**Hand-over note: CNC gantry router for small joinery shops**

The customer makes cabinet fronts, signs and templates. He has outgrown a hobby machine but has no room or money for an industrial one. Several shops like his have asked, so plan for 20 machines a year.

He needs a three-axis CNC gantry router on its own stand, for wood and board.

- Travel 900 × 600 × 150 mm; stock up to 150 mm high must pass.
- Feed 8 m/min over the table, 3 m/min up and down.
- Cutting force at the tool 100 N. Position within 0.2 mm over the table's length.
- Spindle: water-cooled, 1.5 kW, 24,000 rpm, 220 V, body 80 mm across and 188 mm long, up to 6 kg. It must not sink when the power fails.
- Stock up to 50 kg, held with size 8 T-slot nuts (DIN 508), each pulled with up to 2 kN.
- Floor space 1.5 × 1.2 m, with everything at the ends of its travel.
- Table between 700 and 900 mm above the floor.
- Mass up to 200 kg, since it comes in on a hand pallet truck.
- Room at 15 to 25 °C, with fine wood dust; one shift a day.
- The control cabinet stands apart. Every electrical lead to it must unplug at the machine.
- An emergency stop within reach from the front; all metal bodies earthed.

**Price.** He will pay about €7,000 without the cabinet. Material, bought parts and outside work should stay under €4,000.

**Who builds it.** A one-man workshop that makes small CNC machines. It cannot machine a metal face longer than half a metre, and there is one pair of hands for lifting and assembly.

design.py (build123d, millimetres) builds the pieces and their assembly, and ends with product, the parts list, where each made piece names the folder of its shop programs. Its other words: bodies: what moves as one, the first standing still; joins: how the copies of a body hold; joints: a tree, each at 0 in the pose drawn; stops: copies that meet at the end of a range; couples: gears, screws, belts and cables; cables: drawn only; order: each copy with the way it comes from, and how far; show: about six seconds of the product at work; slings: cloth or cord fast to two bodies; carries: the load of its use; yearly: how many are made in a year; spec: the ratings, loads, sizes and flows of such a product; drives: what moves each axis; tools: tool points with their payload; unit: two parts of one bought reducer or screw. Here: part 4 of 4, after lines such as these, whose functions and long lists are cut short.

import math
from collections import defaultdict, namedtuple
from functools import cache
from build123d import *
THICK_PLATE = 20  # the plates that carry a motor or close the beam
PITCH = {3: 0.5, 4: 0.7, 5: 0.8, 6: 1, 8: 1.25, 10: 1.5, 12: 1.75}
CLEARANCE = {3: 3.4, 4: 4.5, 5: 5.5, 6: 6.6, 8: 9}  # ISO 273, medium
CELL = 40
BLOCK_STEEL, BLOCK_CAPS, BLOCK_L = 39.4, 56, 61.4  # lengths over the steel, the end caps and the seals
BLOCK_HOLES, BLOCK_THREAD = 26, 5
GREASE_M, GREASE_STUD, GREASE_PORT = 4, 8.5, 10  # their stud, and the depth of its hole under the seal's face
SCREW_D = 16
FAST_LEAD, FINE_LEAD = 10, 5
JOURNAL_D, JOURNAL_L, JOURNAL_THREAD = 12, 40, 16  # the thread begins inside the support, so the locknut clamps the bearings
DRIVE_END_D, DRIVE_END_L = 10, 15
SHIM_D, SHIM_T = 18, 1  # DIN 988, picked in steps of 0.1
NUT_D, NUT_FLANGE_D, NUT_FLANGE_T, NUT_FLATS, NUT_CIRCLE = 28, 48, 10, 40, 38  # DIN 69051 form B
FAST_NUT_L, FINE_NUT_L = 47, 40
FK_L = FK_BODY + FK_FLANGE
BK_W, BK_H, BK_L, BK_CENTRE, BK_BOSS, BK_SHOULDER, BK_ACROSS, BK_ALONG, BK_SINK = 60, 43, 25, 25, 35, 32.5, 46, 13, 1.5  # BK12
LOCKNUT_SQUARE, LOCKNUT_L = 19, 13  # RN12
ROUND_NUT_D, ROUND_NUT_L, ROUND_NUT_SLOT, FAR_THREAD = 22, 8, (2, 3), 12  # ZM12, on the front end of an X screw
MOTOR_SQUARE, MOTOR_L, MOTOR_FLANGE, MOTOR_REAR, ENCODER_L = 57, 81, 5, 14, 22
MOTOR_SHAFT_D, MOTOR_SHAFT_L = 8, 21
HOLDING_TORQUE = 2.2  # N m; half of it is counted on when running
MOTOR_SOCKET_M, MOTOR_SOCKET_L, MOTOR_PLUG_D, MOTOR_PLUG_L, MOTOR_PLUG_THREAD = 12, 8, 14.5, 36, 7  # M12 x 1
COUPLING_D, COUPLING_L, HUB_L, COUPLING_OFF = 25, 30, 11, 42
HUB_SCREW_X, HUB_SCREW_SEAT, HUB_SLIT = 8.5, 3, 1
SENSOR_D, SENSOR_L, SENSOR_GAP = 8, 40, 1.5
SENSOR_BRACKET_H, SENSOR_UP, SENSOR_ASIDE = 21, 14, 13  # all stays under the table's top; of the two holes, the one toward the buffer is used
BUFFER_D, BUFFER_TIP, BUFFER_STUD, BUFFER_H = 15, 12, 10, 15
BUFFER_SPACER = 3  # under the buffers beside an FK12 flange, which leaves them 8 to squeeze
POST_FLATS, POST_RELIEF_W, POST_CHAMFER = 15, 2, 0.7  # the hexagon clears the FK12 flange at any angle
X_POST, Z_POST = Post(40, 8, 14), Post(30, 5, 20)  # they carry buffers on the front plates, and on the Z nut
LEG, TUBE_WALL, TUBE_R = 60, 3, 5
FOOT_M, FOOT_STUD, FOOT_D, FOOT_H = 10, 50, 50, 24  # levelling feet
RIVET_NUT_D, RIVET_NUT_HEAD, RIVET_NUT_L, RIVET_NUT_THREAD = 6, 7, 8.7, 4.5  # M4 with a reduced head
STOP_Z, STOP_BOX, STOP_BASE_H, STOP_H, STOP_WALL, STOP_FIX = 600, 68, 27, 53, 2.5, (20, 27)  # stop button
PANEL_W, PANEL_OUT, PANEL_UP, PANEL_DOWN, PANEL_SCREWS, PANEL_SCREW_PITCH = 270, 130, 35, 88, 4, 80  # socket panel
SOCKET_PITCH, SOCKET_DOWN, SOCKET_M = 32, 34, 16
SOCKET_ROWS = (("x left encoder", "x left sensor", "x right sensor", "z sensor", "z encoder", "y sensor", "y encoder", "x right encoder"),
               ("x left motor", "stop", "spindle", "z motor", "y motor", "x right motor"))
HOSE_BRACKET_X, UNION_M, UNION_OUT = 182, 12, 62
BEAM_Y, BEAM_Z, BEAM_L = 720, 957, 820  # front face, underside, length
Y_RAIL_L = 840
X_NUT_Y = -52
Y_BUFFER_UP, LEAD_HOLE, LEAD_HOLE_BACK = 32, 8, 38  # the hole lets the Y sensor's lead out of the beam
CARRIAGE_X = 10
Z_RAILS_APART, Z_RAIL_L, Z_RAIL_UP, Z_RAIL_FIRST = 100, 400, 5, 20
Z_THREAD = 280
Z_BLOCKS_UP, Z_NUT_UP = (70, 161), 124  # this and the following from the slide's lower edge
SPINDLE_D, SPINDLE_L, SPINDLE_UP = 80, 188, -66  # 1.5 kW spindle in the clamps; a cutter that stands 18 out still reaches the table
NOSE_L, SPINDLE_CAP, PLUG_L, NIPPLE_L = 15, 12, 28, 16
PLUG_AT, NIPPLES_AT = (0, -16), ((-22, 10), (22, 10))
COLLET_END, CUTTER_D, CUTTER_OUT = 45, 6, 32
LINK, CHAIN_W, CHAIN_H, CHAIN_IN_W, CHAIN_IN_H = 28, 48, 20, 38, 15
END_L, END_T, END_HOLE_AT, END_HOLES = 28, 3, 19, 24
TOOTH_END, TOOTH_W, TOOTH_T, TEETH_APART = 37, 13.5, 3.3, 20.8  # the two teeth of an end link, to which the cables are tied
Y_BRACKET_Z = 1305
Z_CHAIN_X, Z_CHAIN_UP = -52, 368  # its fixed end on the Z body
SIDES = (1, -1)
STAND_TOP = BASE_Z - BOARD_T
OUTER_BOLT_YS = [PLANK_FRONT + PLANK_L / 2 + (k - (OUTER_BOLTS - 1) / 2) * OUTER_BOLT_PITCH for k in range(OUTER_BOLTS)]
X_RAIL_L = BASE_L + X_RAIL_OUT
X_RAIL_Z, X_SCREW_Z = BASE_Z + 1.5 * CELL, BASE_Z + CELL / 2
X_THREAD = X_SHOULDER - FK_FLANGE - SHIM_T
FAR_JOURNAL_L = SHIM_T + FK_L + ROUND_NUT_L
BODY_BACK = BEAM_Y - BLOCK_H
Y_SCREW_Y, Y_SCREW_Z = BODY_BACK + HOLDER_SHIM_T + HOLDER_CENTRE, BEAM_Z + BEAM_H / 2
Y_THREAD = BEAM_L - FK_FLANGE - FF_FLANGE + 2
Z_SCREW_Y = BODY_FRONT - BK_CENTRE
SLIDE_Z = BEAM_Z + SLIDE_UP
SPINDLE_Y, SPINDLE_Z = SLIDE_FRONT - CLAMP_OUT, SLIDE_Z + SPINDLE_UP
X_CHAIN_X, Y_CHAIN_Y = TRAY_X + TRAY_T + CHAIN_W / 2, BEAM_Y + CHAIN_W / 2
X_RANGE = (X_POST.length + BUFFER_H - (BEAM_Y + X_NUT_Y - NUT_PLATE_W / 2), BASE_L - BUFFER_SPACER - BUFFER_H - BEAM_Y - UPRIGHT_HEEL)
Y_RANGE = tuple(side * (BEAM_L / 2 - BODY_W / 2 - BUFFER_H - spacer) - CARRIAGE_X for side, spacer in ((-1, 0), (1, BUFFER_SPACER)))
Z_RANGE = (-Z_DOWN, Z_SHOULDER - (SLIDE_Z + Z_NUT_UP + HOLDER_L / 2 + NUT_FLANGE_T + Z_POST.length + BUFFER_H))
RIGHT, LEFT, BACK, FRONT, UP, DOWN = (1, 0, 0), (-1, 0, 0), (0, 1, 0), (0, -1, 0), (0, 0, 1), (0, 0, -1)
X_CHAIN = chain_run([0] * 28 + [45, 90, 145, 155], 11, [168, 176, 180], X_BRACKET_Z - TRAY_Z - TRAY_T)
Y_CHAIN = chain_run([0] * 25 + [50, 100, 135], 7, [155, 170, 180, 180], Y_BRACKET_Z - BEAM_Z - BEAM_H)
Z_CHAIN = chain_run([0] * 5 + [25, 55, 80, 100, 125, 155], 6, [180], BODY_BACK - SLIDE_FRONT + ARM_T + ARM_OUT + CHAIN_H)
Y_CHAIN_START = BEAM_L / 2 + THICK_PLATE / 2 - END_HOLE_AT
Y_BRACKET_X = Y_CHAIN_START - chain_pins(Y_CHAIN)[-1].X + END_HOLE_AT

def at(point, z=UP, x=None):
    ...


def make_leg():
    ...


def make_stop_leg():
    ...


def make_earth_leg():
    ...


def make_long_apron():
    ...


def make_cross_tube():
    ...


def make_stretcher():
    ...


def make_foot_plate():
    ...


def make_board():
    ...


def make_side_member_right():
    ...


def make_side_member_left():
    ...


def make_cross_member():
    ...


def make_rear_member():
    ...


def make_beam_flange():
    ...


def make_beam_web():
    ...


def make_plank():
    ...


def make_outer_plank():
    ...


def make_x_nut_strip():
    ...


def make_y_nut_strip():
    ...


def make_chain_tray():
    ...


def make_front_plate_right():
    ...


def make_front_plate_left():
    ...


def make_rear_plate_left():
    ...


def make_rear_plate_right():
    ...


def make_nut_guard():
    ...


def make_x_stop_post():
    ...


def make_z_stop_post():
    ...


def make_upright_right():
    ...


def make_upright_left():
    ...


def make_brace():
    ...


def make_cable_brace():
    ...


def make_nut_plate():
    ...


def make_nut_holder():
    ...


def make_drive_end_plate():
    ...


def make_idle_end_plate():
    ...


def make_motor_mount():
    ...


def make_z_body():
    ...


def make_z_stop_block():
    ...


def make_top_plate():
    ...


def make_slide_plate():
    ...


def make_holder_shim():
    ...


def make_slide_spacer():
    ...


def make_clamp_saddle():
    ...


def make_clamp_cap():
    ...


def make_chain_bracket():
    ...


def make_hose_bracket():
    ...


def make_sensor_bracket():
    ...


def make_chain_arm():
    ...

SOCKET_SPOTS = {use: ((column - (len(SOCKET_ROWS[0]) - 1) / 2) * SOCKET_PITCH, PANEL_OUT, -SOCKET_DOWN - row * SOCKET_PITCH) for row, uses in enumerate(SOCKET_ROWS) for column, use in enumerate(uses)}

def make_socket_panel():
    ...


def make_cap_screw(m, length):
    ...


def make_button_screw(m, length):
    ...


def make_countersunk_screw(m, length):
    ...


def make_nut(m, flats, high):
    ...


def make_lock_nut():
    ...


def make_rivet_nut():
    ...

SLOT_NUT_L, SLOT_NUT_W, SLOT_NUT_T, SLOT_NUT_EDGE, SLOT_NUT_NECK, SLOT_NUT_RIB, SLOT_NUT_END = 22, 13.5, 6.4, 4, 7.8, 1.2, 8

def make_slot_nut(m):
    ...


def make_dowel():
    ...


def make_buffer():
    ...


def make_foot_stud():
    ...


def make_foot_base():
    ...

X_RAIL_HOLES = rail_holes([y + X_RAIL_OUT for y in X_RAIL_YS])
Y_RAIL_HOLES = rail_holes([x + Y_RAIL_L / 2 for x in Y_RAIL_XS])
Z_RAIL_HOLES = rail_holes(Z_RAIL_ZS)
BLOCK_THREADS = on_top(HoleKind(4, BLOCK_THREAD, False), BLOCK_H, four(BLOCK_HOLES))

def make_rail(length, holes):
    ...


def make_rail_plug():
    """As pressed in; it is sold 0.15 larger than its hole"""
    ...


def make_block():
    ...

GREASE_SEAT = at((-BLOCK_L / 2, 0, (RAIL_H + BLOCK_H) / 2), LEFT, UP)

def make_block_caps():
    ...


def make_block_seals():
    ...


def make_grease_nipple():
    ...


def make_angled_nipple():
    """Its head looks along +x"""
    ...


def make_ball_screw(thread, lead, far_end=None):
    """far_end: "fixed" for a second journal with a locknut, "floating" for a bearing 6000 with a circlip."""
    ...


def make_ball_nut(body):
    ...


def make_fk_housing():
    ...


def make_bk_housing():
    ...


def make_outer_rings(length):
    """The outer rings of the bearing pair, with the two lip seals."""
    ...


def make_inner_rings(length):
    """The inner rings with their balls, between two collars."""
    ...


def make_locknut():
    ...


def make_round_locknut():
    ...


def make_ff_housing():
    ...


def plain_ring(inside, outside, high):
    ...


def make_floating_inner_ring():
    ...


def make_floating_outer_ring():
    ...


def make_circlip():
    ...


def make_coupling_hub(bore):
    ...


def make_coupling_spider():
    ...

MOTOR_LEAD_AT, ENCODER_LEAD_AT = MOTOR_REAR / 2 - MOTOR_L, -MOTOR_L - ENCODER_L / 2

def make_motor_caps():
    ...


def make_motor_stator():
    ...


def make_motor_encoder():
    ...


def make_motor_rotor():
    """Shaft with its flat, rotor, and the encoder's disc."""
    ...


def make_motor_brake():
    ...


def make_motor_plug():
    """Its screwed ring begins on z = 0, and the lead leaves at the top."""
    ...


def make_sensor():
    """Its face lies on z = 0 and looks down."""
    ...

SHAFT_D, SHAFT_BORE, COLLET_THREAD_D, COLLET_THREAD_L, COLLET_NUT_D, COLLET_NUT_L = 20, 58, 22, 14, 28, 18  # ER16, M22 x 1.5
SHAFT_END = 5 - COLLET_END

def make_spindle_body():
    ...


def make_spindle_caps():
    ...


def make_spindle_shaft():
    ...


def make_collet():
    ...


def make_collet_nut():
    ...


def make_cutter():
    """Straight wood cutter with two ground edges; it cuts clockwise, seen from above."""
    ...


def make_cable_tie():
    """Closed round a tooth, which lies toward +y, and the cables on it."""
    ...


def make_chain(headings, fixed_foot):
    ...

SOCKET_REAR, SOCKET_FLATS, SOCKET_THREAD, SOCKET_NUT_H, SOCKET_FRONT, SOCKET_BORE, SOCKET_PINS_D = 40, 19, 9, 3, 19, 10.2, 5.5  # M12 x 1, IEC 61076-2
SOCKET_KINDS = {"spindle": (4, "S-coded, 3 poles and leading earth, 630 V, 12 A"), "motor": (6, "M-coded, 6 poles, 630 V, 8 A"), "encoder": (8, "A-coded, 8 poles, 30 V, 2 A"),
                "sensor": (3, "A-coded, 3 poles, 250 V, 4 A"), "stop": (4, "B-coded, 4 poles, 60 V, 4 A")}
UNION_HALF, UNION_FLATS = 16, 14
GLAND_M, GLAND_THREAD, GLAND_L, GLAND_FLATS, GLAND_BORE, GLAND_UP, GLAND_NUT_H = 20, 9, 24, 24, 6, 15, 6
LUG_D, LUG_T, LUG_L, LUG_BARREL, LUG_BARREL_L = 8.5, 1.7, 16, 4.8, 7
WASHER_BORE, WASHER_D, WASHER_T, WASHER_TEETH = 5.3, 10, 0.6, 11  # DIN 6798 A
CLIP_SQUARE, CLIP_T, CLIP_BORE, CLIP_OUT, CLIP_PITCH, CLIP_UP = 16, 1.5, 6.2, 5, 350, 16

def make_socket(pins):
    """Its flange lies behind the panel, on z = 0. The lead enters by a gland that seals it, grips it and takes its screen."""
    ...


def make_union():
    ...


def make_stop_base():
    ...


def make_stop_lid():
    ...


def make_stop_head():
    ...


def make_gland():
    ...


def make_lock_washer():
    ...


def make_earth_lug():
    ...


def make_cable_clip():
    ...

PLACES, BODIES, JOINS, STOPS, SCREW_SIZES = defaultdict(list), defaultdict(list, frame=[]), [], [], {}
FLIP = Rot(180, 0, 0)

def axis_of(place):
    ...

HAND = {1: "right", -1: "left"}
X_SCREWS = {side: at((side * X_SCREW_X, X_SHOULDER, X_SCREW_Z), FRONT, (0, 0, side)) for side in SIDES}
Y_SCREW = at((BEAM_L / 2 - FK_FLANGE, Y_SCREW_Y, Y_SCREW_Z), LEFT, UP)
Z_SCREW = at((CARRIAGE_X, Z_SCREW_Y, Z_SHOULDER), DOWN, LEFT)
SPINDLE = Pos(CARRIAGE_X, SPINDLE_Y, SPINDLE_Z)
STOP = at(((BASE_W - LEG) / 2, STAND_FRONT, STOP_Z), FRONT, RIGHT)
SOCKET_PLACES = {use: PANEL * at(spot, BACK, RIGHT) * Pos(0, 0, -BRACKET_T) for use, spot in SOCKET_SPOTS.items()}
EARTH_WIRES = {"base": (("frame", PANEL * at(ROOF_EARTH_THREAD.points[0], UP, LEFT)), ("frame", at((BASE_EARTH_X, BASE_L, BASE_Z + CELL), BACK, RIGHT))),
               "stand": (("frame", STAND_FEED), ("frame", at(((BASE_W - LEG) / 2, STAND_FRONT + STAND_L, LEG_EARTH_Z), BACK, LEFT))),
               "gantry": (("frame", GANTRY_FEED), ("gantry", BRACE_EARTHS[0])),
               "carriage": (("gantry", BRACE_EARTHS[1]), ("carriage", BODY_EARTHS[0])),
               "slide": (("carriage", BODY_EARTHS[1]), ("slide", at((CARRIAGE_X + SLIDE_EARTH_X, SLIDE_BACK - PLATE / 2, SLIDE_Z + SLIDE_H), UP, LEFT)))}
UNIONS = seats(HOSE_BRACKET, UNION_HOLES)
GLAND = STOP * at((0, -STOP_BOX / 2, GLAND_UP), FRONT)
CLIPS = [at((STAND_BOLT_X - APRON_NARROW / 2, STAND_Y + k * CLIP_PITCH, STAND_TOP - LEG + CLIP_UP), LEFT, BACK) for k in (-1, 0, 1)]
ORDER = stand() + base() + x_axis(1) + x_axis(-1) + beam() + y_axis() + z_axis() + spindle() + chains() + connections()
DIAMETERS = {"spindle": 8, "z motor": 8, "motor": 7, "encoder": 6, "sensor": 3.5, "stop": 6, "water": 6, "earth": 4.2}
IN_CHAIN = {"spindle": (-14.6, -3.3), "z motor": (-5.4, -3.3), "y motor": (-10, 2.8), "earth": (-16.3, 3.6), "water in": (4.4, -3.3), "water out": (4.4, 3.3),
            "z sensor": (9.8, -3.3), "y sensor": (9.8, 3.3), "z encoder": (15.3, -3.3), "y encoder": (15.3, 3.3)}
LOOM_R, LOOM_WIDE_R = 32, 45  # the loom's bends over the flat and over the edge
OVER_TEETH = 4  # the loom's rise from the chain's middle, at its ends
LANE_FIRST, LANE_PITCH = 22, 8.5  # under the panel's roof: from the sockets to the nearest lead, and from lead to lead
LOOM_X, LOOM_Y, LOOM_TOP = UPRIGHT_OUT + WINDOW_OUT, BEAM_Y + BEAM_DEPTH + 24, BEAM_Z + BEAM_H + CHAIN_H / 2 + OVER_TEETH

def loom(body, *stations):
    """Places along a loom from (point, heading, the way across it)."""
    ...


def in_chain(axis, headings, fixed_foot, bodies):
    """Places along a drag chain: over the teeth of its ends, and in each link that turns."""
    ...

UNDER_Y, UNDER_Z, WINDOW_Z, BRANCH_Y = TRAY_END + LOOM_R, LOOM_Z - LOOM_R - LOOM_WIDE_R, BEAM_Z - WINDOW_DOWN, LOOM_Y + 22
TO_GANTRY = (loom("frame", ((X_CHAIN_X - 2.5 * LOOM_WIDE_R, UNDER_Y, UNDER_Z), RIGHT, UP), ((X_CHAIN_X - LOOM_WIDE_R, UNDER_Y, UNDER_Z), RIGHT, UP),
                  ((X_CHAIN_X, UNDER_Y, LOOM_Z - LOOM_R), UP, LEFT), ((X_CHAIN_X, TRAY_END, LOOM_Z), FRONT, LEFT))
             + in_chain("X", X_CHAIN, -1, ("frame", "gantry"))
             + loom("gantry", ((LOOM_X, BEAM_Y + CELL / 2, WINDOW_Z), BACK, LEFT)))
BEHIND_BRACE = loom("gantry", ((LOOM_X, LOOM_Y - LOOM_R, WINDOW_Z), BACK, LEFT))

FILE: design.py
TO_Y_MOTOR = loom("gantry", ((LOOM_X, BRANCH_Y - LOOM_R, WINDOW_Z), BACK, LEFT), ((LOOM_X, BRANCH_Y, WINDOW_Z + LOOM_R), UP, LEFT),
                  ((LOOM_X + LOOM_WIDE_R, BRANCH_Y, WINDOW_Z + LOOM_R + LOOM_WIDE_R), RIGHT, UP))
TURN_X, TURN_R = Y_CHAIN_START + TOOTH_END + 2, (LOOM_Y - Y_CHAIN_Y) / 2
TWIST_FROM, TWIST_TO = WINDOW_Z + LOOM_R, LOOM_TOP - (TURN_X - LOOM_X)
TO_CARRIAGE = (loom("gantry", ((LOOM_X, LOOM_Y, TWIST_FROM), UP, LEFT), ((LOOM_X, LOOM_Y, (TWIST_FROM + TWIST_TO) / 2), UP, (-1, -1, 0)), ((LOOM_X, LOOM_Y, TWIST_TO), UP, FRONT),
                    ((TURN_X, LOOM_Y, LOOM_TOP), RIGHT, FRONT), ((TURN_X + TURN_R, LOOM_Y - TURN_R, LOOM_TOP), FRONT, LEFT), ((TURN_X, Y_CHAIN_Y, LOOM_TOP), LEFT, BACK))
               + in_chain("Y", Y_CHAIN, -1, ("gantry", "carriage")))
DROP_X, DROP_Z, DROP_DOWN = Y_BRACKET_X + END_HOLE_AT, Y_BRACKET_Z + CHAIN_H / 2 + OVER_TEETH, 105
DROP = loom("carriage", ((DROP_X, Y_CHAIN_Y, DROP_Z), RIGHT, BACK), ((DROP_X + LOOM_R, Y_CHAIN_Y, DROP_Z - LOOM_R), DOWN, BACK))
SLACK = loom("carriage", ((DROP_X + LOOM_R, Y_CHAIN_Y, DROP_Z - DROP_DOWN + LOOM_R), DOWN, BACK), ((DROP_X, Y_CHAIN_Y, DROP_Z - DROP_DOWN), LEFT, BACK),
             ((DROP_X - 54, Y_CHAIN_Y - 20, DROP_Z - DROP_DOWN + 36), (-1, -1, 2), (1, 1, 1)))
TO_SLIDE = loom("carriage", ((CARRIAGE_X + Z_CHAIN_X, BODY_BACK + CHAIN_H / 2 + OVER_TEETH, Y_BRACKET_Z), UP, RIGHT)) + in_chain("Z", Z_CHAIN, 1, ("carriage", "slide"))
TO_Z_MOTOR = TO_GANTRY + BEHIND_BRACE + TO_CARRIAGE
TO_SPINDLE = TO_Z_MOTOR + DROP + SLACK + TO_SLIDE


def along(use, places):
    across, inward = IN_CHAIN[use]
    return [[body, (place * Pos(0, inward, across)).position, place.x_axis.direction] for body, place in places]


def via(body, origin, *points):
    """Points of a free span, each as (offset from `origin`, heading)."""
    return [[body, origin + Vector(offset), Vector(way).normalized()] for offset, way in points]


def from_socket(use, side=1):
    """Forward out of its socket, then under the roof to one end of the panel; the further it has to go, the nearer the base it runs."""
    start, way = (SOCKET_PLACES[use] * Pos(0, 0, -SOCKET_REAR)).position, (side, 0, 0)
    columns = (len(SOCKET_ROWS[0]) - 1) / 2 - side * SOCKET_SPOTS[use][0] / SOCKET_PITCH
    bend, end = LANE_FIRST + LANE_PITCH * columns, side * (PANEL_W / 2 + LANE_FIRST / 2) - start.X
    rise = UNDER_Z + IN_CHAIN[use][0] - start.Z if use in IN_CHAIN else 0
    return via("frame", start, ((0, 0, 0), FRONT), *[((x, -bend, rise), way) for x in [side * bend] + [end] * (columns > 0)])


def into(body, place, straight=3):
    """The last of a lead, which enters against the z axis of `place`."""
    return [[body, (place * Pos(0, 0, z)).position, -axis_of(place)] for z in (straight, 0)]


def barrel(place):
    """The mouth of the lug that lies at `place`."""
    return place * at((LUG_L, 0, WASHER_T + LUG_BARREL / 2), RIGHT)


def motor_leads(k):
    """Where the leads of the k-th motor and of its home sensor leave them."""
    return {"motor": PLACES["Motor plug"][k] * Pos(0, 0, MOTOR_PLUG_L), "encoder": PLACES["Encoder plug"][k] * Pos(0, 0, MOTOR_PLUG_L),
            "sensor": PLACES["Home sensor"][k] * Pos(0, 0, SENSOR_L)}


def earth_wires():
    """The panel feeds base, stand and gantry; the gantry feeds the carriage, and the carriage the slide."""
    starts, ends = [{name: barrel(pair[k][1]) for name, pair in EARTH_WIRES.items()} for k in (0, 1)]
    ways = {"base": [],
            "stand": via("frame", starts["stand"].position, ((0, -18, -18), FRONT), ((84, -118, -40), RIGHT)),
            "gantry": via("frame", starts["gantry"].position, ((0, -18, -18), FRONT), ((60, -78, -12), RIGHT)) + along("earth", TO_GANTRY)
            + via("gantry", ends["gantry"].position, ((26, 22, 52), (-0.4, 0, -1))),
            "carriage": via("gantry", starts["carriage"].position, ((45, 62, 48), (0.1, 0.6, 0.8))) + along("earth", TO_CARRIAGE + DROP),
            "slide": along("earth", TO_SLIDE) + via("slide", ends["slide"].position, ((-26, -28, 22), (0, 0.8, -0.6)))}
    return {f"{name} earth": [[first, starts[name].position, axis_of(starts[name])]] + ways[name] + into(last, ends[name]) for name, ((first, _), (last, _)) in EARTH_WIRES.items()}

def cables():
    runs = earth_wires()
    for k, side in enumerate(SIDES):
        for part, end in motor_leads(k).items():
            use = f"x {HAND[side]} {part}"
            points = {"motor": [((-side * 70, -48, -66), (side * 0.4, 0.7, 0.6))], "encoder": [((-side * 82, -42, -38), (side * 0.4, 0.7, 0.6))],
                      "sensor": [((-side * 52, 50, -70), UP), ((-side * 46, 24, 0), FRONT)]}[part]
            runs[use] = from_socket(use, side) + via("frame", end.position, *points) + into("frame", end)
    hole = Vector(BEAM_L / 2, Y_SCREW_Y + LEAD_HOLE_BACK, BEAM_Z + CELL + SENSOR_UP)
    for part, end in motor_leads(2).items():
        through_plate = via("gantry", hole, ((56, 45, -10), FRONT), ((THICK_PLATE + 2, 0, 0), LEFT), ((-2, 0, 0), LEFT)) * (part == "sensor")
        runs[f"y {part}"] = from_socket(f"y {part}") + along(f"y {part}", TO_GANTRY + TO_Y_MOTOR) + through_plate + into("gantry", end)
    for part, end in motor_leads(3).items():
        point = {"motor": ((44, 42, -70), UP), "encoder": ((56, 42, -70), UP), "sensor": ((22, 38, 6), (-0.8, -0.4, -0.4))}[part]
        way = along(f"z {part}", TO_Z_MOTOR + DROP * (part == "sensor")) + via("carriage", end.position, point)
        runs[f"z {part}"] = from_socket(f"z {part}") + way + into("carriage", end)
    top = SPINDLE * Pos(0, 0, SPINDLE_L + SPINDLE_CAP)
    runs["spindle"] = from_socket("spindle") + along("spindle", TO_SPINDLE) + into("slide", top * Pos(*PLUG_AT, PLUG_L))
    for use, union, nipple, behind in zip(("water in", "water out"), UNIONS, NIPPLES_AT, (3, 10)):
        start = (union * Pos(0, 0, -UNION_HALF)).position
        down = via("frame", start, ((0, 0, 0), DOWN), ((LOOM_R, behind, UNDER_Z + IN_CHAIN[use][0] - start.Z), RIGHT))
        runs[use] = down + along(use, TO_SPINDLE) + into("slide", top * Pos(*nipple, NIPPLE_L))
    gland, clips, inside = GLAND * Pos(0, 0, GLAND_L), [(clip * Pos(0, 0, CLIP_OUT)).position for clip in reversed(CLIPS)], STOP.position.X - STOP_BOX / 2 - CLIP_OUT
    sag = (gland.position.X - inside) / 2
    runs["stop"] = (from_socket("stop")[:1] + via("frame", clips[0], ((-335, 170, -7), FRONT), ((-260, 95, -7), RIGHT), ((-75, 95, -3), RIGHT))
                    + [["frame", point, FRONT] for point in clips]
                    + [["frame", (inside, OUTER_BOLT_YS[0] + CELL / 2, STAND_TOP - LEG), FRONT], ["frame", (inside, gland.position.Y, gland.position.Z), DOWN],
                       ["frame", (inside + sag, gland.position.Y, gland.position.Z - sag), RIGHT], ["frame", gland.position, UP], ["frame", (GLAND * Pos(0, 0, -GLAND_THREAD - 7)).position, UP]])
    return [{"d": next(d for kind, d in DIAMETERS.items() if kind in use), "finish": "green plastic" if "earth" in use else "black rubber", "through": run} for use, run in runs.items()]


def placed(piece, shape):
    return [place * shape for place in PLACES[piece]]


if __name__ == "__main__":
    assembly = Compound(children=[
        *placed("Leg", make_leg()),  # Leg
        *placed("Stop leg", make_stop_leg()),  # Stop leg
        *placed("Earth leg", make_earth_leg()),  # Earth leg
        *placed("Foot plate", make_foot_plate()),  # Foot plate
        *placed("Cross tube", make_cross_tube()),  # Cross tube
        *placed("Long apron", make_long_apron()),  # Long apron
        *placed("Stretcher", make_stretcher()),  # Stretcher
        *placed("Foot stud", make_foot_stud()),  # Foot stud
        *placed("Foot base", make_foot_base()),  # Foot base
        *placed("Board", make_board()),  # Board
        *placed("Side member right", make_side_member_right()),  # Side member right
        *placed("Side member left", make_side_member_left()),  # Side member left
        *placed("Rear member", make_rear_member()),  # Rear member
        *placed("Cross member", make_cross_member()),  # Cross member
        *placed("Plank", make_plank()),  # Plank
        *placed("Outer plank", make_outer_plank()),  # Outer plank
        *placed("X nut strip", make_x_nut_strip()),  # X nut strip
        *placed("Front plate right", make_front_plate_right()),  # Front plate right
        *placed("Front plate left", make_front_plate_left()),  # Front plate left
        *placed("Rear plate right", make_rear_plate_right()),  # Rear plate right
        *placed("Rear plate left", make_rear_plate_left()),  # Rear plate left
        *placed("Nut guard", make_nut_guard()),  # Nut guard
        *placed("X stop post", make_x_stop_post()),  # X stop post
        *placed("Chain tray", make_chain_tray()),  # Chain tray
        *placed("Upright right", make_upright_right()),  # Upright right
        *placed("Upright left", make_upright_left()),  # Upright left
        *placed("Nut plate", make_nut_plate()),  # Nut plate
        *placed("Nut holder", make_nut_holder()),  # Nut holder
        *placed("Brace", make_brace()),  # Brace
        *placed("Cable brace", make_cable_brace()),  # Cable brace
        *placed("Beam flange", make_beam_flange()),  # Beam flange
        *placed("Beam web", make_beam_web()),  # Beam web
        *placed("Y nut strip", make_y_nut_strip()),  # Y nut strip
        *placed("Drive end plate", make_drive_end_plate()),  # Drive end plate
        *placed("Idle end plate", make_idle_end_plate()),  # Idle end plate
        *placed("Motor mount", make_motor_mount()),  # Motor mount
        *placed("Z body", make_z_body()),  # Z body
        *placed("Top plate", make_top_plate()),  # Top plate
        *placed("Z stop block", make_z_stop_block()),  # Z stop block
        *placed("Z stop post", make_z_stop_post()),  # Z stop post
        *placed("Holder shim", make_holder_shim()),  # Holder shim
        *placed("Slide spacer", make_slide_spacer()),  # Slide spacer
        *placed("Slide plate", make_slide_plate()),  # Slide plate
        *placed("Clamp saddle", make_clamp_saddle()),  # Clamp saddle
        *placed("Clamp cap", make_clamp_cap()),  # Clamp cap
        *placed("Chain bracket", make_chain_bracket()),  # Chain bracket
        *placed("Chain arm", make_chain_arm()),  # Chain arm
        *placed("Hose bracket", make_hose_bracket()),  # Hose bracket
        *placed("Sensor bracket", make_sensor_bracket()),  # Sensor bracket
        *placed("Socket panel", make_socket_panel()),  # Socket panel
        *placed("X rail", make_rail(X_RAIL_L, X_RAIL_HOLES)),  # X rail
        *placed("Y rail", make_rail(Y_RAIL_L, Y_RAIL_HOLES)),  # Y rail
        *placed("Z rail", make_rail(Z_RAIL_L, Z_RAIL_HOLES)),  # Z rail
        *placed("Rail plug", make_rail_plug()),  # Rail plug
        *placed("X block", make_block()),  # X block
        *placed("X block caps", make_block_caps()),  # X block caps
        *placed("X block seals", make_block_seals()),  # X block seals
        *placed("X grease nipple", make_grease_nipple()),  # X grease nipple
        *placed("X angled nipple", make_angled_nipple()),  # X angled nipple
        *placed("Y block", make_block()),  # Y block
        *placed("Y block caps", make_block_caps()),  # Y block caps
        *placed("Y block seals", make_block_seals()),  # Y block seals
        *placed("Y grease nipple", make_grease_nipple()),  # Y grease nipple
        *placed("Z block", make_block()),  # Z block
        *placed("Z block caps", make_block_caps()),  # Z block caps
        *placed("Z block seals", make_block_seals()),  # Z block seals
        *placed("Z grease nipple", make_grease_nipple()),  # Z grease nipple
        *placed("X ball screw", make_ball_screw(X_THREAD, FAST_LEAD, "fixed")),  # X ball screw
        *placed("Y ball screw", make_ball_screw(Y_THREAD, FAST_LEAD, "floating")),  # Y ball screw
        *placed("Z ball screw", make_ball_screw(Z_THREAD, FINE_LEAD)),  # Z ball screw
        *placed("X ball nut", make_ball_nut(FAST_NUT_L)),  # X ball nut
        *placed("Y ball nut", make_ball_nut(FAST_NUT_L)),  # Y ball nut
        *placed("Z ball nut", make_ball_nut(FINE_NUT_L)),  # Z ball nut
        *placed("FK12 housing", make_fk_housing()),  # FK12 housing
        *placed("FK12 outer rings", make_outer_rings(FK_L)),  # FK12 outer rings
        *placed("FK12 inner rings", make_inner_rings(FK_L)),  # FK12 inner rings
        *placed("BK12 housing", make_bk_housing()),  # BK12 housing
        *placed("BK12 outer rings", make_outer_rings(BK_L)),  # BK12 outer rings
        *placed("BK12 inner rings", make_inner_rings(BK_L)),  # BK12 inner rings
        *placed("Locknut", make_locknut()),  # Locknut
        *placed("Round locknut", make_round_locknut()),  # Round locknut
        *placed("Shim ring", plain_ring(JOURNAL_D, SHIM_D, SHIM_T)),  # Shim ring
        *placed("FF12 housing", make_ff_housing()),  # FF12 housing
        *placed("Floating outer ring", make_floating_outer_ring()),  # Floating outer ring
        *placed("Floating inner ring", make_floating_inner_ring()),  # Floating inner ring
        *placed("Circlip", make_circlip()),  # Circlip
        *placed("Coupling screw hub", make_coupling_hub(DRIVE_END_D)),  # Coupling screw hub
        *placed("Coupling motor hub", make_coupling_hub(MOTOR_SHAFT_D)),  # Coupling motor hub
        *placed("Coupling spider", make_coupling_spider()),  # Coupling spider
        *placed("Motor caps", make_motor_caps()),  # Motor caps
        *placed("Motor stator", make_motor_stator()),  # Motor stator
        *placed("Motor encoder", make_motor_encoder()),  # Motor encoder
        *placed("Motor rotor", make_motor_rotor()),  # Motor rotor
        *placed("Z motor caps", make_motor_caps()),  # Z motor caps
        *placed("Z motor stator", make_motor_stator()),  # Z motor stator
        *placed("Z motor encoder", make_motor_encoder()),  # Z motor encoder
        *placed("Z motor rotor", make_motor_rotor()),  # Z motor rotor
        *placed("Z motor brake", make_motor_brake()),  # Z motor brake
        *placed("Motor plug", make_motor_plug()),  # Motor plug
        *placed("Encoder plug", make_motor_plug()),  # Encoder plug
        *placed("Home sensor", make_sensor()),  # Home sensor
        *placed("Sensor nut", make_nut(SENSOR_D, 13, 4)),  # Sensor nut
        *placed("Buffer", make_buffer()),  # Buffer
        *placed("Buffer spacer", plain_ring(CLEARANCE[4], BUFFER_D, BUFFER_SPACER)),  # Buffer spacer
        *placed("Spindle body", make_spindle_body()),  # Spindle body
        *placed("Spindle caps", make_spindle_caps()),  # Spindle caps
        *placed("Spindle shaft", make_spindle_shaft()),  # Spindle shaft
        *placed("Collet", make_collet()),  # Collet
        *placed("Collet nut", make_collet_nut()),  # Collet nut
        *placed("Cutter", make_cutter()),  # Cutter
        *placed("X chain", make_chain(X_CHAIN, -1)),  # X chain
        *placed("Y chain", make_chain(Y_CHAIN, -1)),  # Y chain
        *placed("Z chain", make_chain(Z_CHAIN, 1)),  # Z chain
        *placed("Cable tie", make_cable_tie()),  # Cable tie
        *placed("Spindle socket", make_socket(SOCKET_KINDS["spindle"][0])),  # Spindle socket
        *placed("Motor socket", make_socket(SOCKET_KINDS["motor"][0])),  # Motor socket
        *placed("Encoder socket", make_socket(SOCKET_KINDS["encoder"][0])),  # Encoder socket
        *placed("Sensor socket", make_socket(SOCKET_KINDS["sensor"][0])),  # Sensor socket
        *placed("Stop socket", make_socket(SOCKET_KINDS["stop"][0])),  # Stop socket
        *placed("Socket nut", make_nut(SOCKET_M, SOCKET_FLATS, SOCKET_NUT_H)),  # Socket nut
        *placed("Hose union", make_union()),  # Hose union
        *placed("Union nut", make_nut(UNION_M, 18, 6)),  # Union nut
        *placed("Stop base", make_stop_base()),  # Stop base
        *placed("Stop lid", make_stop_lid()),  # Stop lid
        *placed("Stop head", make_stop_head()),  # Stop head
        *placed("Gland", make_gland()),  # Gland
        *placed("Gland nut", make_nut(GLAND_M, GLAND_FLATS, GLAND_NUT_H)),  # Gland nut
        *placed("Lock washer", make_lock_washer()),  # Lock washer
        *placed("Earth lug", make_earth_lug()),  # Earth lug
        *placed("Cable clip", make_cable_clip()),  # Cable clip
        *placed("Dowel", make_dowel()),  # Dowel
        *placed("Slot nut M6", make_slot_nut(6)),  # Slot nut M6
        *placed("Rivet nut", make_rivet_nut()),  # Rivet nut
        *placed("Lock nut M4", make_lock_nut()),  # Lock nut M4
        *placed("Nut M10", make_nut(FOOT_M, 16, 8.4)),  # Nut M10
        *placed("Screw M3x10", make_cap_screw(3, 10)),  # Screw M3x10
        *placed("Screw M4x12", make_cap_screw(4, 12)),  # Screw M4x12
        *placed("Screw M4x14", make_cap_screw(4, 14)),  # Screw M4x14
        *placed("Screw M4x16", make_cap_screw(4, 16)),  # Screw M4x16
        *placed("Screw M4x20", make_cap_screw(4, 20)),  # Screw M4x20
        *placed("Screw M4x25", make_cap_screw(4, 25)),  # Screw M4x25
        *placed("Screw M5x12", make_cap_screw(5, 12)),  # Screw M5x12
        *placed("Screw M5x16", make_cap_screw(5, 16)),  # Screw M5x16
        *placed("Screw M5x20", make_cap_screw(5, 20)),  # Screw M5x20
        *placed("Screw M5x70", make_cap_screw(5, 70)),  # Screw M5x70
        *placed("Screw M6x20", make_cap_screw(6, 20)),  # Screw M6x20
        *placed("Screw M6x25", make_cap_screw(6, 25)),  # Screw M6x25
        *placed("Screw M6x30", make_cap_screw(6, 30)),  # Screw M6x30
        *placed("Screw M6x35", make_cap_screw(6, 35)),  # Screw M6x35
        *placed("Screw M6x40", make_cap_screw(6, 40)),  # Screw M6x40
        *placed("Screw M6x45", make_cap_screw(6, 45)),  # Screw M6x45
        *placed("Screw M6x80", make_cap_screw(6, 80)),  # Screw M6x80
        *placed("Screw M8x20", make_cap_screw(8, 20)),  # Screw M8x20
        *placed("Screw M8x25", make_cap_screw(8, 25)),  # Screw M8x25
        *placed("Button screw M4x10", make_button_screw(4, 10)),  # Button screw M4x10
        *placed("Button screw M4x12", make_button_screw(4, 12)),  # Button screw M4x12
        *placed("Button screw M4x14", make_button_screw(4, 14)),  # Button screw M4x14
        *placed("Button screw M5x10", make_button_screw(5, 10)),  # Button screw M5x10
        *placed("Button screw M5x12", make_button_screw(5, 12)),  # Button screw M5x12
        *placed("Button screw M6x12", make_button_screw(6, 12)),  # Button screw M6x12
        *placed("Button screw M6x14", make_button_screw(6, 14)),  # Button screw M6x14
        *placed("Button screw M8x20", make_button_screw(8, 20)),  # Button screw M8x20
        *placed("Countersunk screw M4x12", make_countersunk_screw(4, 12)),  # Countersunk screw M4x12
    ])


# ================================================================ product
def made(folder, material, finish, **more):
    return {"folder": folder, "material": material, "finish": finish, **more}


def bought(name, material, finish, grams, *threads, **more):
    return {"bought": name, "material": material, "finish": finish, "grams": grams, **({"threads": list(threads)} if threads else {}), **more}


def thread(male, d, pitch, start, end):
    start, end = [[0, 0, z] if isinstance(z, (int, float)) else list(z) for z in (start, end)]
    return {"male": male, "d": d, "pitch": pitch, "from": start, "to": end}


def guide_pieces(axis, length):
    name = f"profile rail 15 x {length} with two carriages, 11.4 kN each"
    threads = [thread(False, 4, PITCH[4], (x, y, z), (x, y, z - BLOCK_THREAD)) for x, y, z in BLOCK_THREADS.points]
    port = thread(False, GREASE_M, PITCH[GREASE_M], *[(GREASE_SEAT * Pos(0, 0, -z)).position for z in ((BLOCK_L - BLOCK_CAPS) / 2, GREASE_PORT)])
    stud = thread(True, GREASE_M, PITCH[GREASE_M], -GREASE_STUD, 0)
    return {f"{axis} rail": bought(name, "bearing steel", "ground steel", round(1.45 * length)), f"{axis} block": bought(name, "bearing steel", "blackened steel", 160, *threads),
            f"{axis} block caps": bought(name, "acetal", "#0c8a4c plastic", 14, port), f"{axis} block seals": bought(name, "rubber NBR", "black plastic", 5),
            **{f"{axis} {kind} nipple": bought(name, "brass, nickel plated", "nickel", 1.5, stud) for kind in ["grease"] + ["angled"] * (axis == "X")}}


def screw_pieces(axis, lead, length, nut, *ends):
    name = f"ball screw and nut {SCREW_D} x {lead}, thread {length} long, C7"
    threads = [thread(True, SCREW_D, lead, 0, length), thread(True, JOURNAL_D, 1, -JOURNAL_L, JOURNAL_THREAD - JOURNAL_L), *ends]
    return {f"{axis} ball screw": bought(name, "bearing steel", "bright steel", round(1.45 * length + 50), *threads),
            f"{axis} ball nut": bought(name, "bearing steel", "grey steel", 220, thread(False, SCREW_D, lead, 1 - NUT_FLANGE_T, nut - 1))}


def support_pieces(kind, grams):
    name = f"fixed screw support {kind} with two 7001 angular-contact bearings and seals"
    return {f"{kind} housing": bought(name, "steel", "blackened steel", grams), f"{kind} outer rings": bought(name, "bearing steel", "grey steel", 30),
            f"{kind} inner rings": bought(name, "bearing steel", "ground steel", 25)}


def motor_pieces(kind, name):
    socket = [thread(True, MOTOR_SOCKET_M, 1, (0, MOTOR_SQUARE / 2, z), (0, MOTOR_SQUARE / 2 + MOTOR_SOCKET_L, z)) for z in (MOTOR_LEAD_AT, ENCODER_LEAD_AT)]
    return {f"{kind} caps": bought(name, "die-cast aluminium", "aluminium", 150, socket[0]), f"{kind} stator": bought(name, "laminated steel", "black paint", 640),
            f"{kind} encoder": bought(name, "PA6", "black plastic", 50, socket[1]), f"{kind} rotor": bought(name, "steel", "ground steel", 400)}


def socket_pieces():
    shank = thread(True, SOCKET_M, 1.5, 0, SOCKET_THREAD)
    pieces = {f"{kind.capitalize()} socket": bought(f"screened panel socket M12 with cable gland, IP67, {rating}", "brass, nickel plated", "nickel", 45, shank) for kind, (_, rating) in SOCKET_KINDS.items()}
    return {**pieces, "Socket nut": bought("panel nut M16 x 1.5", "brass, nickel plated", "nickel", 2.7, thread(False, SOCKET_M, 1.5, 0, SOCKET_NUT_H))}


def hinge(name, on, place):
    return {"name": name, "type": "hinge", "on": on, "moves": name, "at": place.position, "axis": axis_of(place)}


def thrust(lead, torque):
    """Newtons from a ball screw of 90% efficiency, rounded down."""
    return 2 * math.pi * 0.9 * torque * 1000 / lead // 10 * 10


PLATE_ALLOY, EXTRUSION, MILD_STEEL = "aluminium 6061-T6", "aluminium 6063-T6", "mild steel S235"
MOTOR = f"closed-loop stepper motor NEMA 23, 57 x 103, D shaft 8, {HOLDING_TORQUE} N m, 4 A, with 1000-line encoder and M12 sockets"
Z_MOTOR = MOTOR + ", and spring-applied brake 0.5 N m, 24 V"
COUPLING = "clamping jaw coupling 25 x 30, bores 8 and 10, 6 N m"
SPINDLE_UNIT = "water-cooled spindle motor 80 x 188, 1.5 kW, 220 V, 400 Hz, 24000 rpm, ER16"
STOP_UNIT = "latching mushroom emergency stop button 40 in its box, 2 NC contacts, 24 V, 3 A"
FOOT_UNIT = "levelling foot M10 x 50, base 50, 350 kg"
HUB_THREADS = thread(False, 3, PITCH[3], (HUB_SCREW_X, HUB_SLIT / 2, HUB_L / 2), (HUB_SCREW_X, 9, HUB_L / 2))
# Each screw with its joint, the body that carries it, its place, its lead, and the way that the joint moves
SCREW_DRIVES = [("x screw right", "x", "frame", X_SCREWS[1], FAST_LEAD, BACK, "X", 1), ("x screw left", "x", "frame", X_SCREWS[-1], FAST_LEAD, BACK, "X", 2),
                ("y screw", "y", "gantry", Y_SCREW, FAST_LEAD, RIGHT, "Y", 1), ("z screw", "z", "carriage", Z_SCREW, FINE_LEAD, UP, "Z", 1)]
TOOL_TIP = [CARRIAGE_X, SPINDLE_Y, SPINDLE_Z - COLLET_END - CUTTER_OUT]

product = {
    "name": "Moving-gantry CNC router 900 x 600",
    "yearly": 20,
    "pieces": {
        **{name: made(name.lower().replace(" ", "_"), MILD_STEEL, "black paint") for name in ("Leg", "Stop leg", "Earth leg", "Long apron", "Cross tube", "Stretcher", "Foot plate")},
        "Board": made("board", "plywood", "walnut"),  # birch plywood under a walnut-brown varnish
        **{name: made(name.lower().replace(" ", "_"), EXTRUSION, "aluminium") for name in (
            "Side member right", "Side member left", "Cross member", "Rear member", "Plank", "Outer plank", "Beam flange", "Beam web", "Chain tray")},
        **{name: made(name.lower().replace(" ", "_"), PLATE_ALLOY, "aluminium") for name in (
            "Front plate right", "Front plate left", "Rear plate right", "Rear plate left", "Upright right", "Upright left", "Brace", "Cable brace", "Nut plate", "Nut holder",
            "Drive end plate", "Idle end plate", "Motor mount", "Z body", "Top plate", "Slide plate", "Slide spacer", "Z stop block", "Clamp saddle", "Clamp cap")},
        **{name: made(name.lower().replace(" ", "_"), MILD_STEEL, "black paint") for name in ("Chain bracket", "Hose bracket")},
        "Sensor bracket": made("sensor_bracket", MILD_STEEL, "zinc steel"),
        "Socket panel": made("socket_panel", MILD_STEEL, "zinc steel"),
        "Nut guard": made("nut_guard", PLATE_ALLOY, "black paint"),
        "Chain arm": made("chain_arm", "structural steel S355", "#2c3436 paint"),
        "Holder shim": made("holder_shim", "stainless steel 304", "stainless steel"),
        "X nut strip": made("x_nut_strip", MILD_STEEL, "steel"),
        "Y nut strip": made("y_nut_strip", MILD_STEEL, "steel"),
        **{f"{axis} stop post": made(f"{axis.lower()}_stop_post", "free-cutting steel 11SMnPb30", "blackened steel", threads=[thread(True, post.m, PITCH[post.m], -post.stud, -POST_RELIEF_W)])
           for axis, post in (("X", X_POST), ("Z", Z_POST))},
        **guide_pieces("X", X_RAIL_L), **guide_pieces("Y", Y_RAIL_L), **guide_pieces("Z", Z_RAIL_L),
        "Rail plug": bought("hole plug C4 for profile rail 15", "PA6", "#0c8a4c plastic", 0.1),
        **screw_pieces("X", FAST_LEAD, X_THREAD, FAST_NUT_L, thread(True, JOURNAL_D, 1, X_THREAD + FAR_JOURNAL_L - FAR_THREAD, X_THREAD + FAR_JOURNAL_L)),
        **screw_pieces("Y", FAST_LEAD, Y_THREAD, FAST_NUT_L), **screw_pieces("Z", FINE_LEAD, Z_THREAD, FINE_NUT_L),
        **support_pieces("FK12", 160), **support_pieces("BK12", 300),
        "Locknut": bought("bearing locknut RN12, M12 x 1, self-locking by its set screw", "steel", "blackened steel", 22, thread(False, JOURNAL_D, 1, 0, LOCKNUT_L)),
        "Round locknut": bought("round bearing locknut ZM12, M12 x 1, 22 x 8, self-locking by its sunk set screws", "steel", "ground steel", 15, thread(False, JOURNAL_D, 1, 0, ROUND_NUT_L)),
        "Shim ring": bought("shim DIN 988, 12 x 18 x 1", "steel", "steel", 1.1),
        "FF12 housing": bought("floating screw support FF12, housing", "steel", "blackened steel", 90),
        "Floating inner ring": {"bought": "BEARING 6000"}, "Floating outer ring": {"bought": "BEARING 6000"},
        "Circlip": bought("shaft circlip DIN 471 10 x 1, groove 9.6 x 1.1", "spring steel", "blackened spring steel", 0.4, flexible=True),
        "Coupling screw hub": bought(COUPLING, "aluminium", "aluminium", 13, HUB_THREADS), "Coupling motor hub": bought(COUPLING, "aluminium", "aluminium", 14, HUB_THREADS),
        "Coupling spider": bought(COUPLING, "TPU", "red plastic", 2),
        **motor_pieces("Motor", MOTOR), **motor_pieces("Z motor", Z_MOTOR), "Z motor brake": bought(Z_MOTOR, "steel", "black paint", 250),
        **{f"{use} plug": bought(f"keyed cable plug M12 x 1, {rating}", "pa6", "black plastic", 15, thread(False, MOTOR_SOCKET_M, 1, 0, MOTOR_PLUG_THREAD))
           for use, rating in (("Motor", "6 poles, 8 A"), ("Encoder", "8 poles, 2 A"))},
        "Home sensor": bought("inductive sensor M8 x 1, all metals, 3 mm, PNP, 24 V, with lead", "brass, nickel plated", "nickel", 15, thread(True, SENSOR_D, 1, 0, SENSOR_L)),
        "Sensor nut": {"bought": "ISO4035 M8x1"},
        "Buffer": bought("polyurethane buffer 15 x 15, 90 Shore A, with stud M4 x 10", "TPU", "black rubber", 4, thread(True, 4, PITCH[4], -BUFFER_STUD, 0)),
        "Buffer spacer": bought("plain spacer for M4, 15 x 3", "aluminium", "aluminium", 1.3),
        "Spindle body": bought(SPINDLE_UNIT, "stainless steel 304", "stainless steel", 2500), "Spindle caps": bought(SPINDLE_UNIT, "aluminium", "black paint", 350),
        "Spindle shaft": bought(SPINDLE_UNIT, "alloy steel", "ground steel", 1350, thread(True, COLLET_THREAD_D, 1.5, SHAFT_END, SHAFT_END + COLLET_THREAD_L)),
        "Collet": bought("spring collet ER16, 6 mm, DIN 6499", "spring steel", "ground steel", 20),
        "Collet nut": bought("collet nut ER16 A, M22 x 1.5", "alloy steel", "blackened steel", 35, thread(False, COLLET_THREAD_D, 1.5, SHAFT_END - 1.5, COLLET_NUT_L - COLLET_END)),
        "Cutter": bought("HSS straight router cutter 6 x 22, two flutes", "tool steel", "ground steel", 9),
        **{f"{axis} chain": bought(f"drag chain 15 x 38, R28, closed outside, snap-open bars, {len(links)} links with separators, toothed end brackets", "PA6-GF30", "black plastic", 12 * (len(links) + 2))
           for axis, links in (("X", X_CHAIN), ("Y", Y_CHAIN), ("Z", Z_CHAIN))},
        "Cable tie": bought("nylon cable tie 3.6 wide, 180 N", "pa6", "black plastic", 0.7, flexible=True),
        "Foot stud": bought(FOOT_UNIT, "zinc steel", "zinc steel", 48, thread(True, FOOT_M, PITCH[FOOT_M], 0, FOOT_STUD)), "Foot base": bought(FOOT_UNIT, "pa6", "black plastic", 12),
        **socket_pieces(),
        "Hose union": bought("push-in bulkhead union for 6 mm hose, M12 x 1", "brass, nickel plated", "nickel", 20, thread(True, UNION_M, 1, -UNION_HALF, 0)),
        "Union nut": {"bought": "ISO4035 M12x1"},
        "Stop base": bought(STOP_UNIT, "abs", "grey plastic", 45),
        "Stop lid": bought(STOP_UNIT, "abs", "yellow plastic", 54), "Stop head": bought(STOP_UNIT, "pa6", "red plastic", 40),
        "Gland": bought("cable gland M20 x 1.5 for 6 to 12 mm", "pa6", "black plastic", 9, thread(True, GLAND_M, 1.5, -GLAND_THREAD, 0)),
        "Gland nut": bought("gland locknut M20 x 1.5", "pa6", "black plastic", 1.5, thread(False, GLAND_M, 1.5, 0, GLAND_NUT_H)),
        "Lock washer": bought("toothed lock washer DIN 6798 A 5.3", "spring steel", "zinc steel", 0.2),
        "Earth lug": bought("crimp lug with an eye for M5, 4 mm2", "copper", "tin", 1.5),
        "Cable clip": bought("self-adhesive cable clip for 6 mm", "pa6", "black plastic", 0.6),
        "Dowel": bought("hardened dowel pin 5 m6 x 16, steel, ISO 8734", "hardened steel, 60 HRC", "ground steel", 2.5),
        "Slot nut M6": bought("T-slot nut for profile, slot 8, M6, steel", "mild steel", "zinc steel", 13, thread(False, 6, PITCH[6], SLOT_NUT_RIB, -SLOT_NUT_T)),
        "Rivet nut": bought("blind rivet nut M4 with reduced head, for a wall of 0.5 to 3", "zinc steel", "zinc steel", 1.2, thread(False, 4, PITCH[4], RIVET_NUT_THREAD - RIVET_NUT_L, -RIVET_NUT_L)),
        "Lock nut M4": {"bought": "ISO10511 M4"}, "Nut M10": {"bought": "ISO4032 M10"},
        # Screws without a lock nut or toothed washer, and the studs of posts and buffers, are set with medium thread locker
        **{piece: {"bought": size, "finish": "zinc steel"} for piece, size in SCREW_SIZES.items()},
    },
    "bodies": BODIES,
    "joins": JOINS,
    # The ranges run from buffer to buffer. The home sensors trip 12, 6 and 8 before the rear, right and upper ones, and the controller's 900, 620 and 165 count from there.
    # At the foot of that stroke the collet nut stands 18 over the table; the controller's tool zero keeps a longer cutter out of it
    "joints": [
        {"name": "x", "type": "slide", "on": "frame", "moves": "gantry", "at": [0, BEAM_Y + X_NUT_Y, X_RAIL_Z], "axis": BACK, "range": X_RANGE},
        {"name": "y", "type": "slide", "on": "gantry", "moves": "carriage", "at": [CARRIAGE_X, Y_SCREW_Y, Y_SCREW_Z], "axis": RIGHT, "range": Y_RANGE},
        {"name": "z", "type": "slide", "on": "carriage", "moves": "slide", "at": [CARRIAGE_X, Z_SCREW_Y, SLIDE_Z + Z_NUT_UP], "axis": UP, "range": Z_RANGE},
        hinge("spindle", "slide", SPINDLE * FLIP),
        *[hinge(rotor, body, place) for rotor, _, body, place, *_ in SCREW_DRIVES],
    ],
    "stops": STOPS,
    "couples": [{"follows": rotor, "drive": joint, "ratio": -360 / lead * round(axis_of(place).dot(Vector(way))), "between": [f"{axis} ball screw-{k}", f"{axis} ball nut-{k}"], "unit": True}
                for rotor, joint, _, place, lead, way, axis, k in SCREW_DRIVES],
    "drives": [
        # The two X motors have a screw each and run in step; each is listed with its own thrust
        *[{"joint": joint, "by": [f"{kind} stator-{k}", f"{kind} rotor-{k}"], "rated": thrust(lead, HOLDING_TORQUE / 2), "peak": thrust(lead, HOLDING_TORQUE), "speed": speed, "brake": joint == "z"}
          for joint, kind, k, lead, speed in (("x", "Motor", 1, FAST_LEAD, 133), ("x", "Motor", 2, FAST_LEAD, 133), ("y", "Motor", 3, FAST_LEAD, 133), ("z", "Z motor", 1, FINE_LEAD, 50))],
        {"joint": "spindle", "by": ["Spindle body-1", "Spindle shaft-1"], "rated": 0.59, "peak": 0.85, "speed": 144000},
    ],
    "tools": [{"on": "Clamp saddle-1", "at": TOOL_TIP, "payload_kg": 6}],
    "slings": [["X chain-1", "frame", "gantry"], ["Y chain-1", "gantry", "carriage"], ["Z chain-1", "carriage", "slide"]],
    # The control cabinet and the water pump stand apart and are left out; every lead ends in a sealed, keyed socket of its own, so no terminal lies open on the machine.
    # The cabinet takes 220 V through a main switch, a 16 A breaker and a residual-current breaker of type B.
    # 48 V, 12.5 A from its switch-mode supply feeds four closed-loop stepper drivers, each behind a 5 A fuse, with 4 A a phase:
    #   X right, X left and Y motor, each by a screened lead 4 x 0.75 and a motor socket (8 A); Z motor and brake by 4 x 0.75 + 2 x 0.34 and the same socket.
    # 5 V, 0.1 A from each driver feeds its motor's encoder by a lead of 3 screened pairs and an encoder socket. An alarm of any driver halts all axes.
    # 24 V, 2 A from the logic supply feeds the four home sensors (3 x 0.14, sensor sockets, one controller input each), the stop circuit and the brake.
    # 220 V, 0 to 400 Hz, 7 A from the 1.5 kW inverter feeds the spindle by a screened lead 4 x 1 and the spindle socket (12 A), whose leading pin earths the spindle.
    #   The inverter is the spindle's overload guard: it trips at the set current, and when the pump's flow switch opens. Two hoses 6 x 4 carry the cooling water.
    # The stop button's first contact drops the contactor ahead of the 48 V supply and the inverter, the second tells the controller (4 x 0.5, stop socket).
    # Each screen ends all round in its socket's gland, and so on the bare, zinc-plated panel. The cabinet's earth wire, 10 mm2, goes under the panel's free screw;
    #   wires of 4 mm2 run from the panel to the base, the stand and the gantry, and on from there to the carriage and the slide.
    # The leads are fine-stranded chain cable. These small chains bend the thickest at 4 diameters, so they are wearing parts: they lift out when the bars are snapped open.
    "cables": cables(),
    "order": ORDER,
    "show": [
        {"move": {"x": -160, "y": -170, "z": 25, "spindle": 1170}, "seconds": 1.3, "steady": True},
        {"move": {"z": -10, "spindle": 1980}, "seconds": 0.9, "steady": True},
        {"move": {"y": 170, "spindle": 4320}, "seconds": 2.6, "steady": True},
        {"move": {"x": 50, "spindle": 5760}, "seconds": 1.6, "steady": True},
        {"move": {"z": 40, "spindle": 6840}, "seconds": 1.2, "steady": True},
    ],
    "carries": [{"on": ["Plank-2", "Plank-3"], "newtons": 500}],
    "spec": {"grams": 146000, "volts": 220, "watts": 2100, "loads": [{"on": "Cutter-1", "newtons": 100, "way": BACK, "at": TOOL_TIP}]},
}
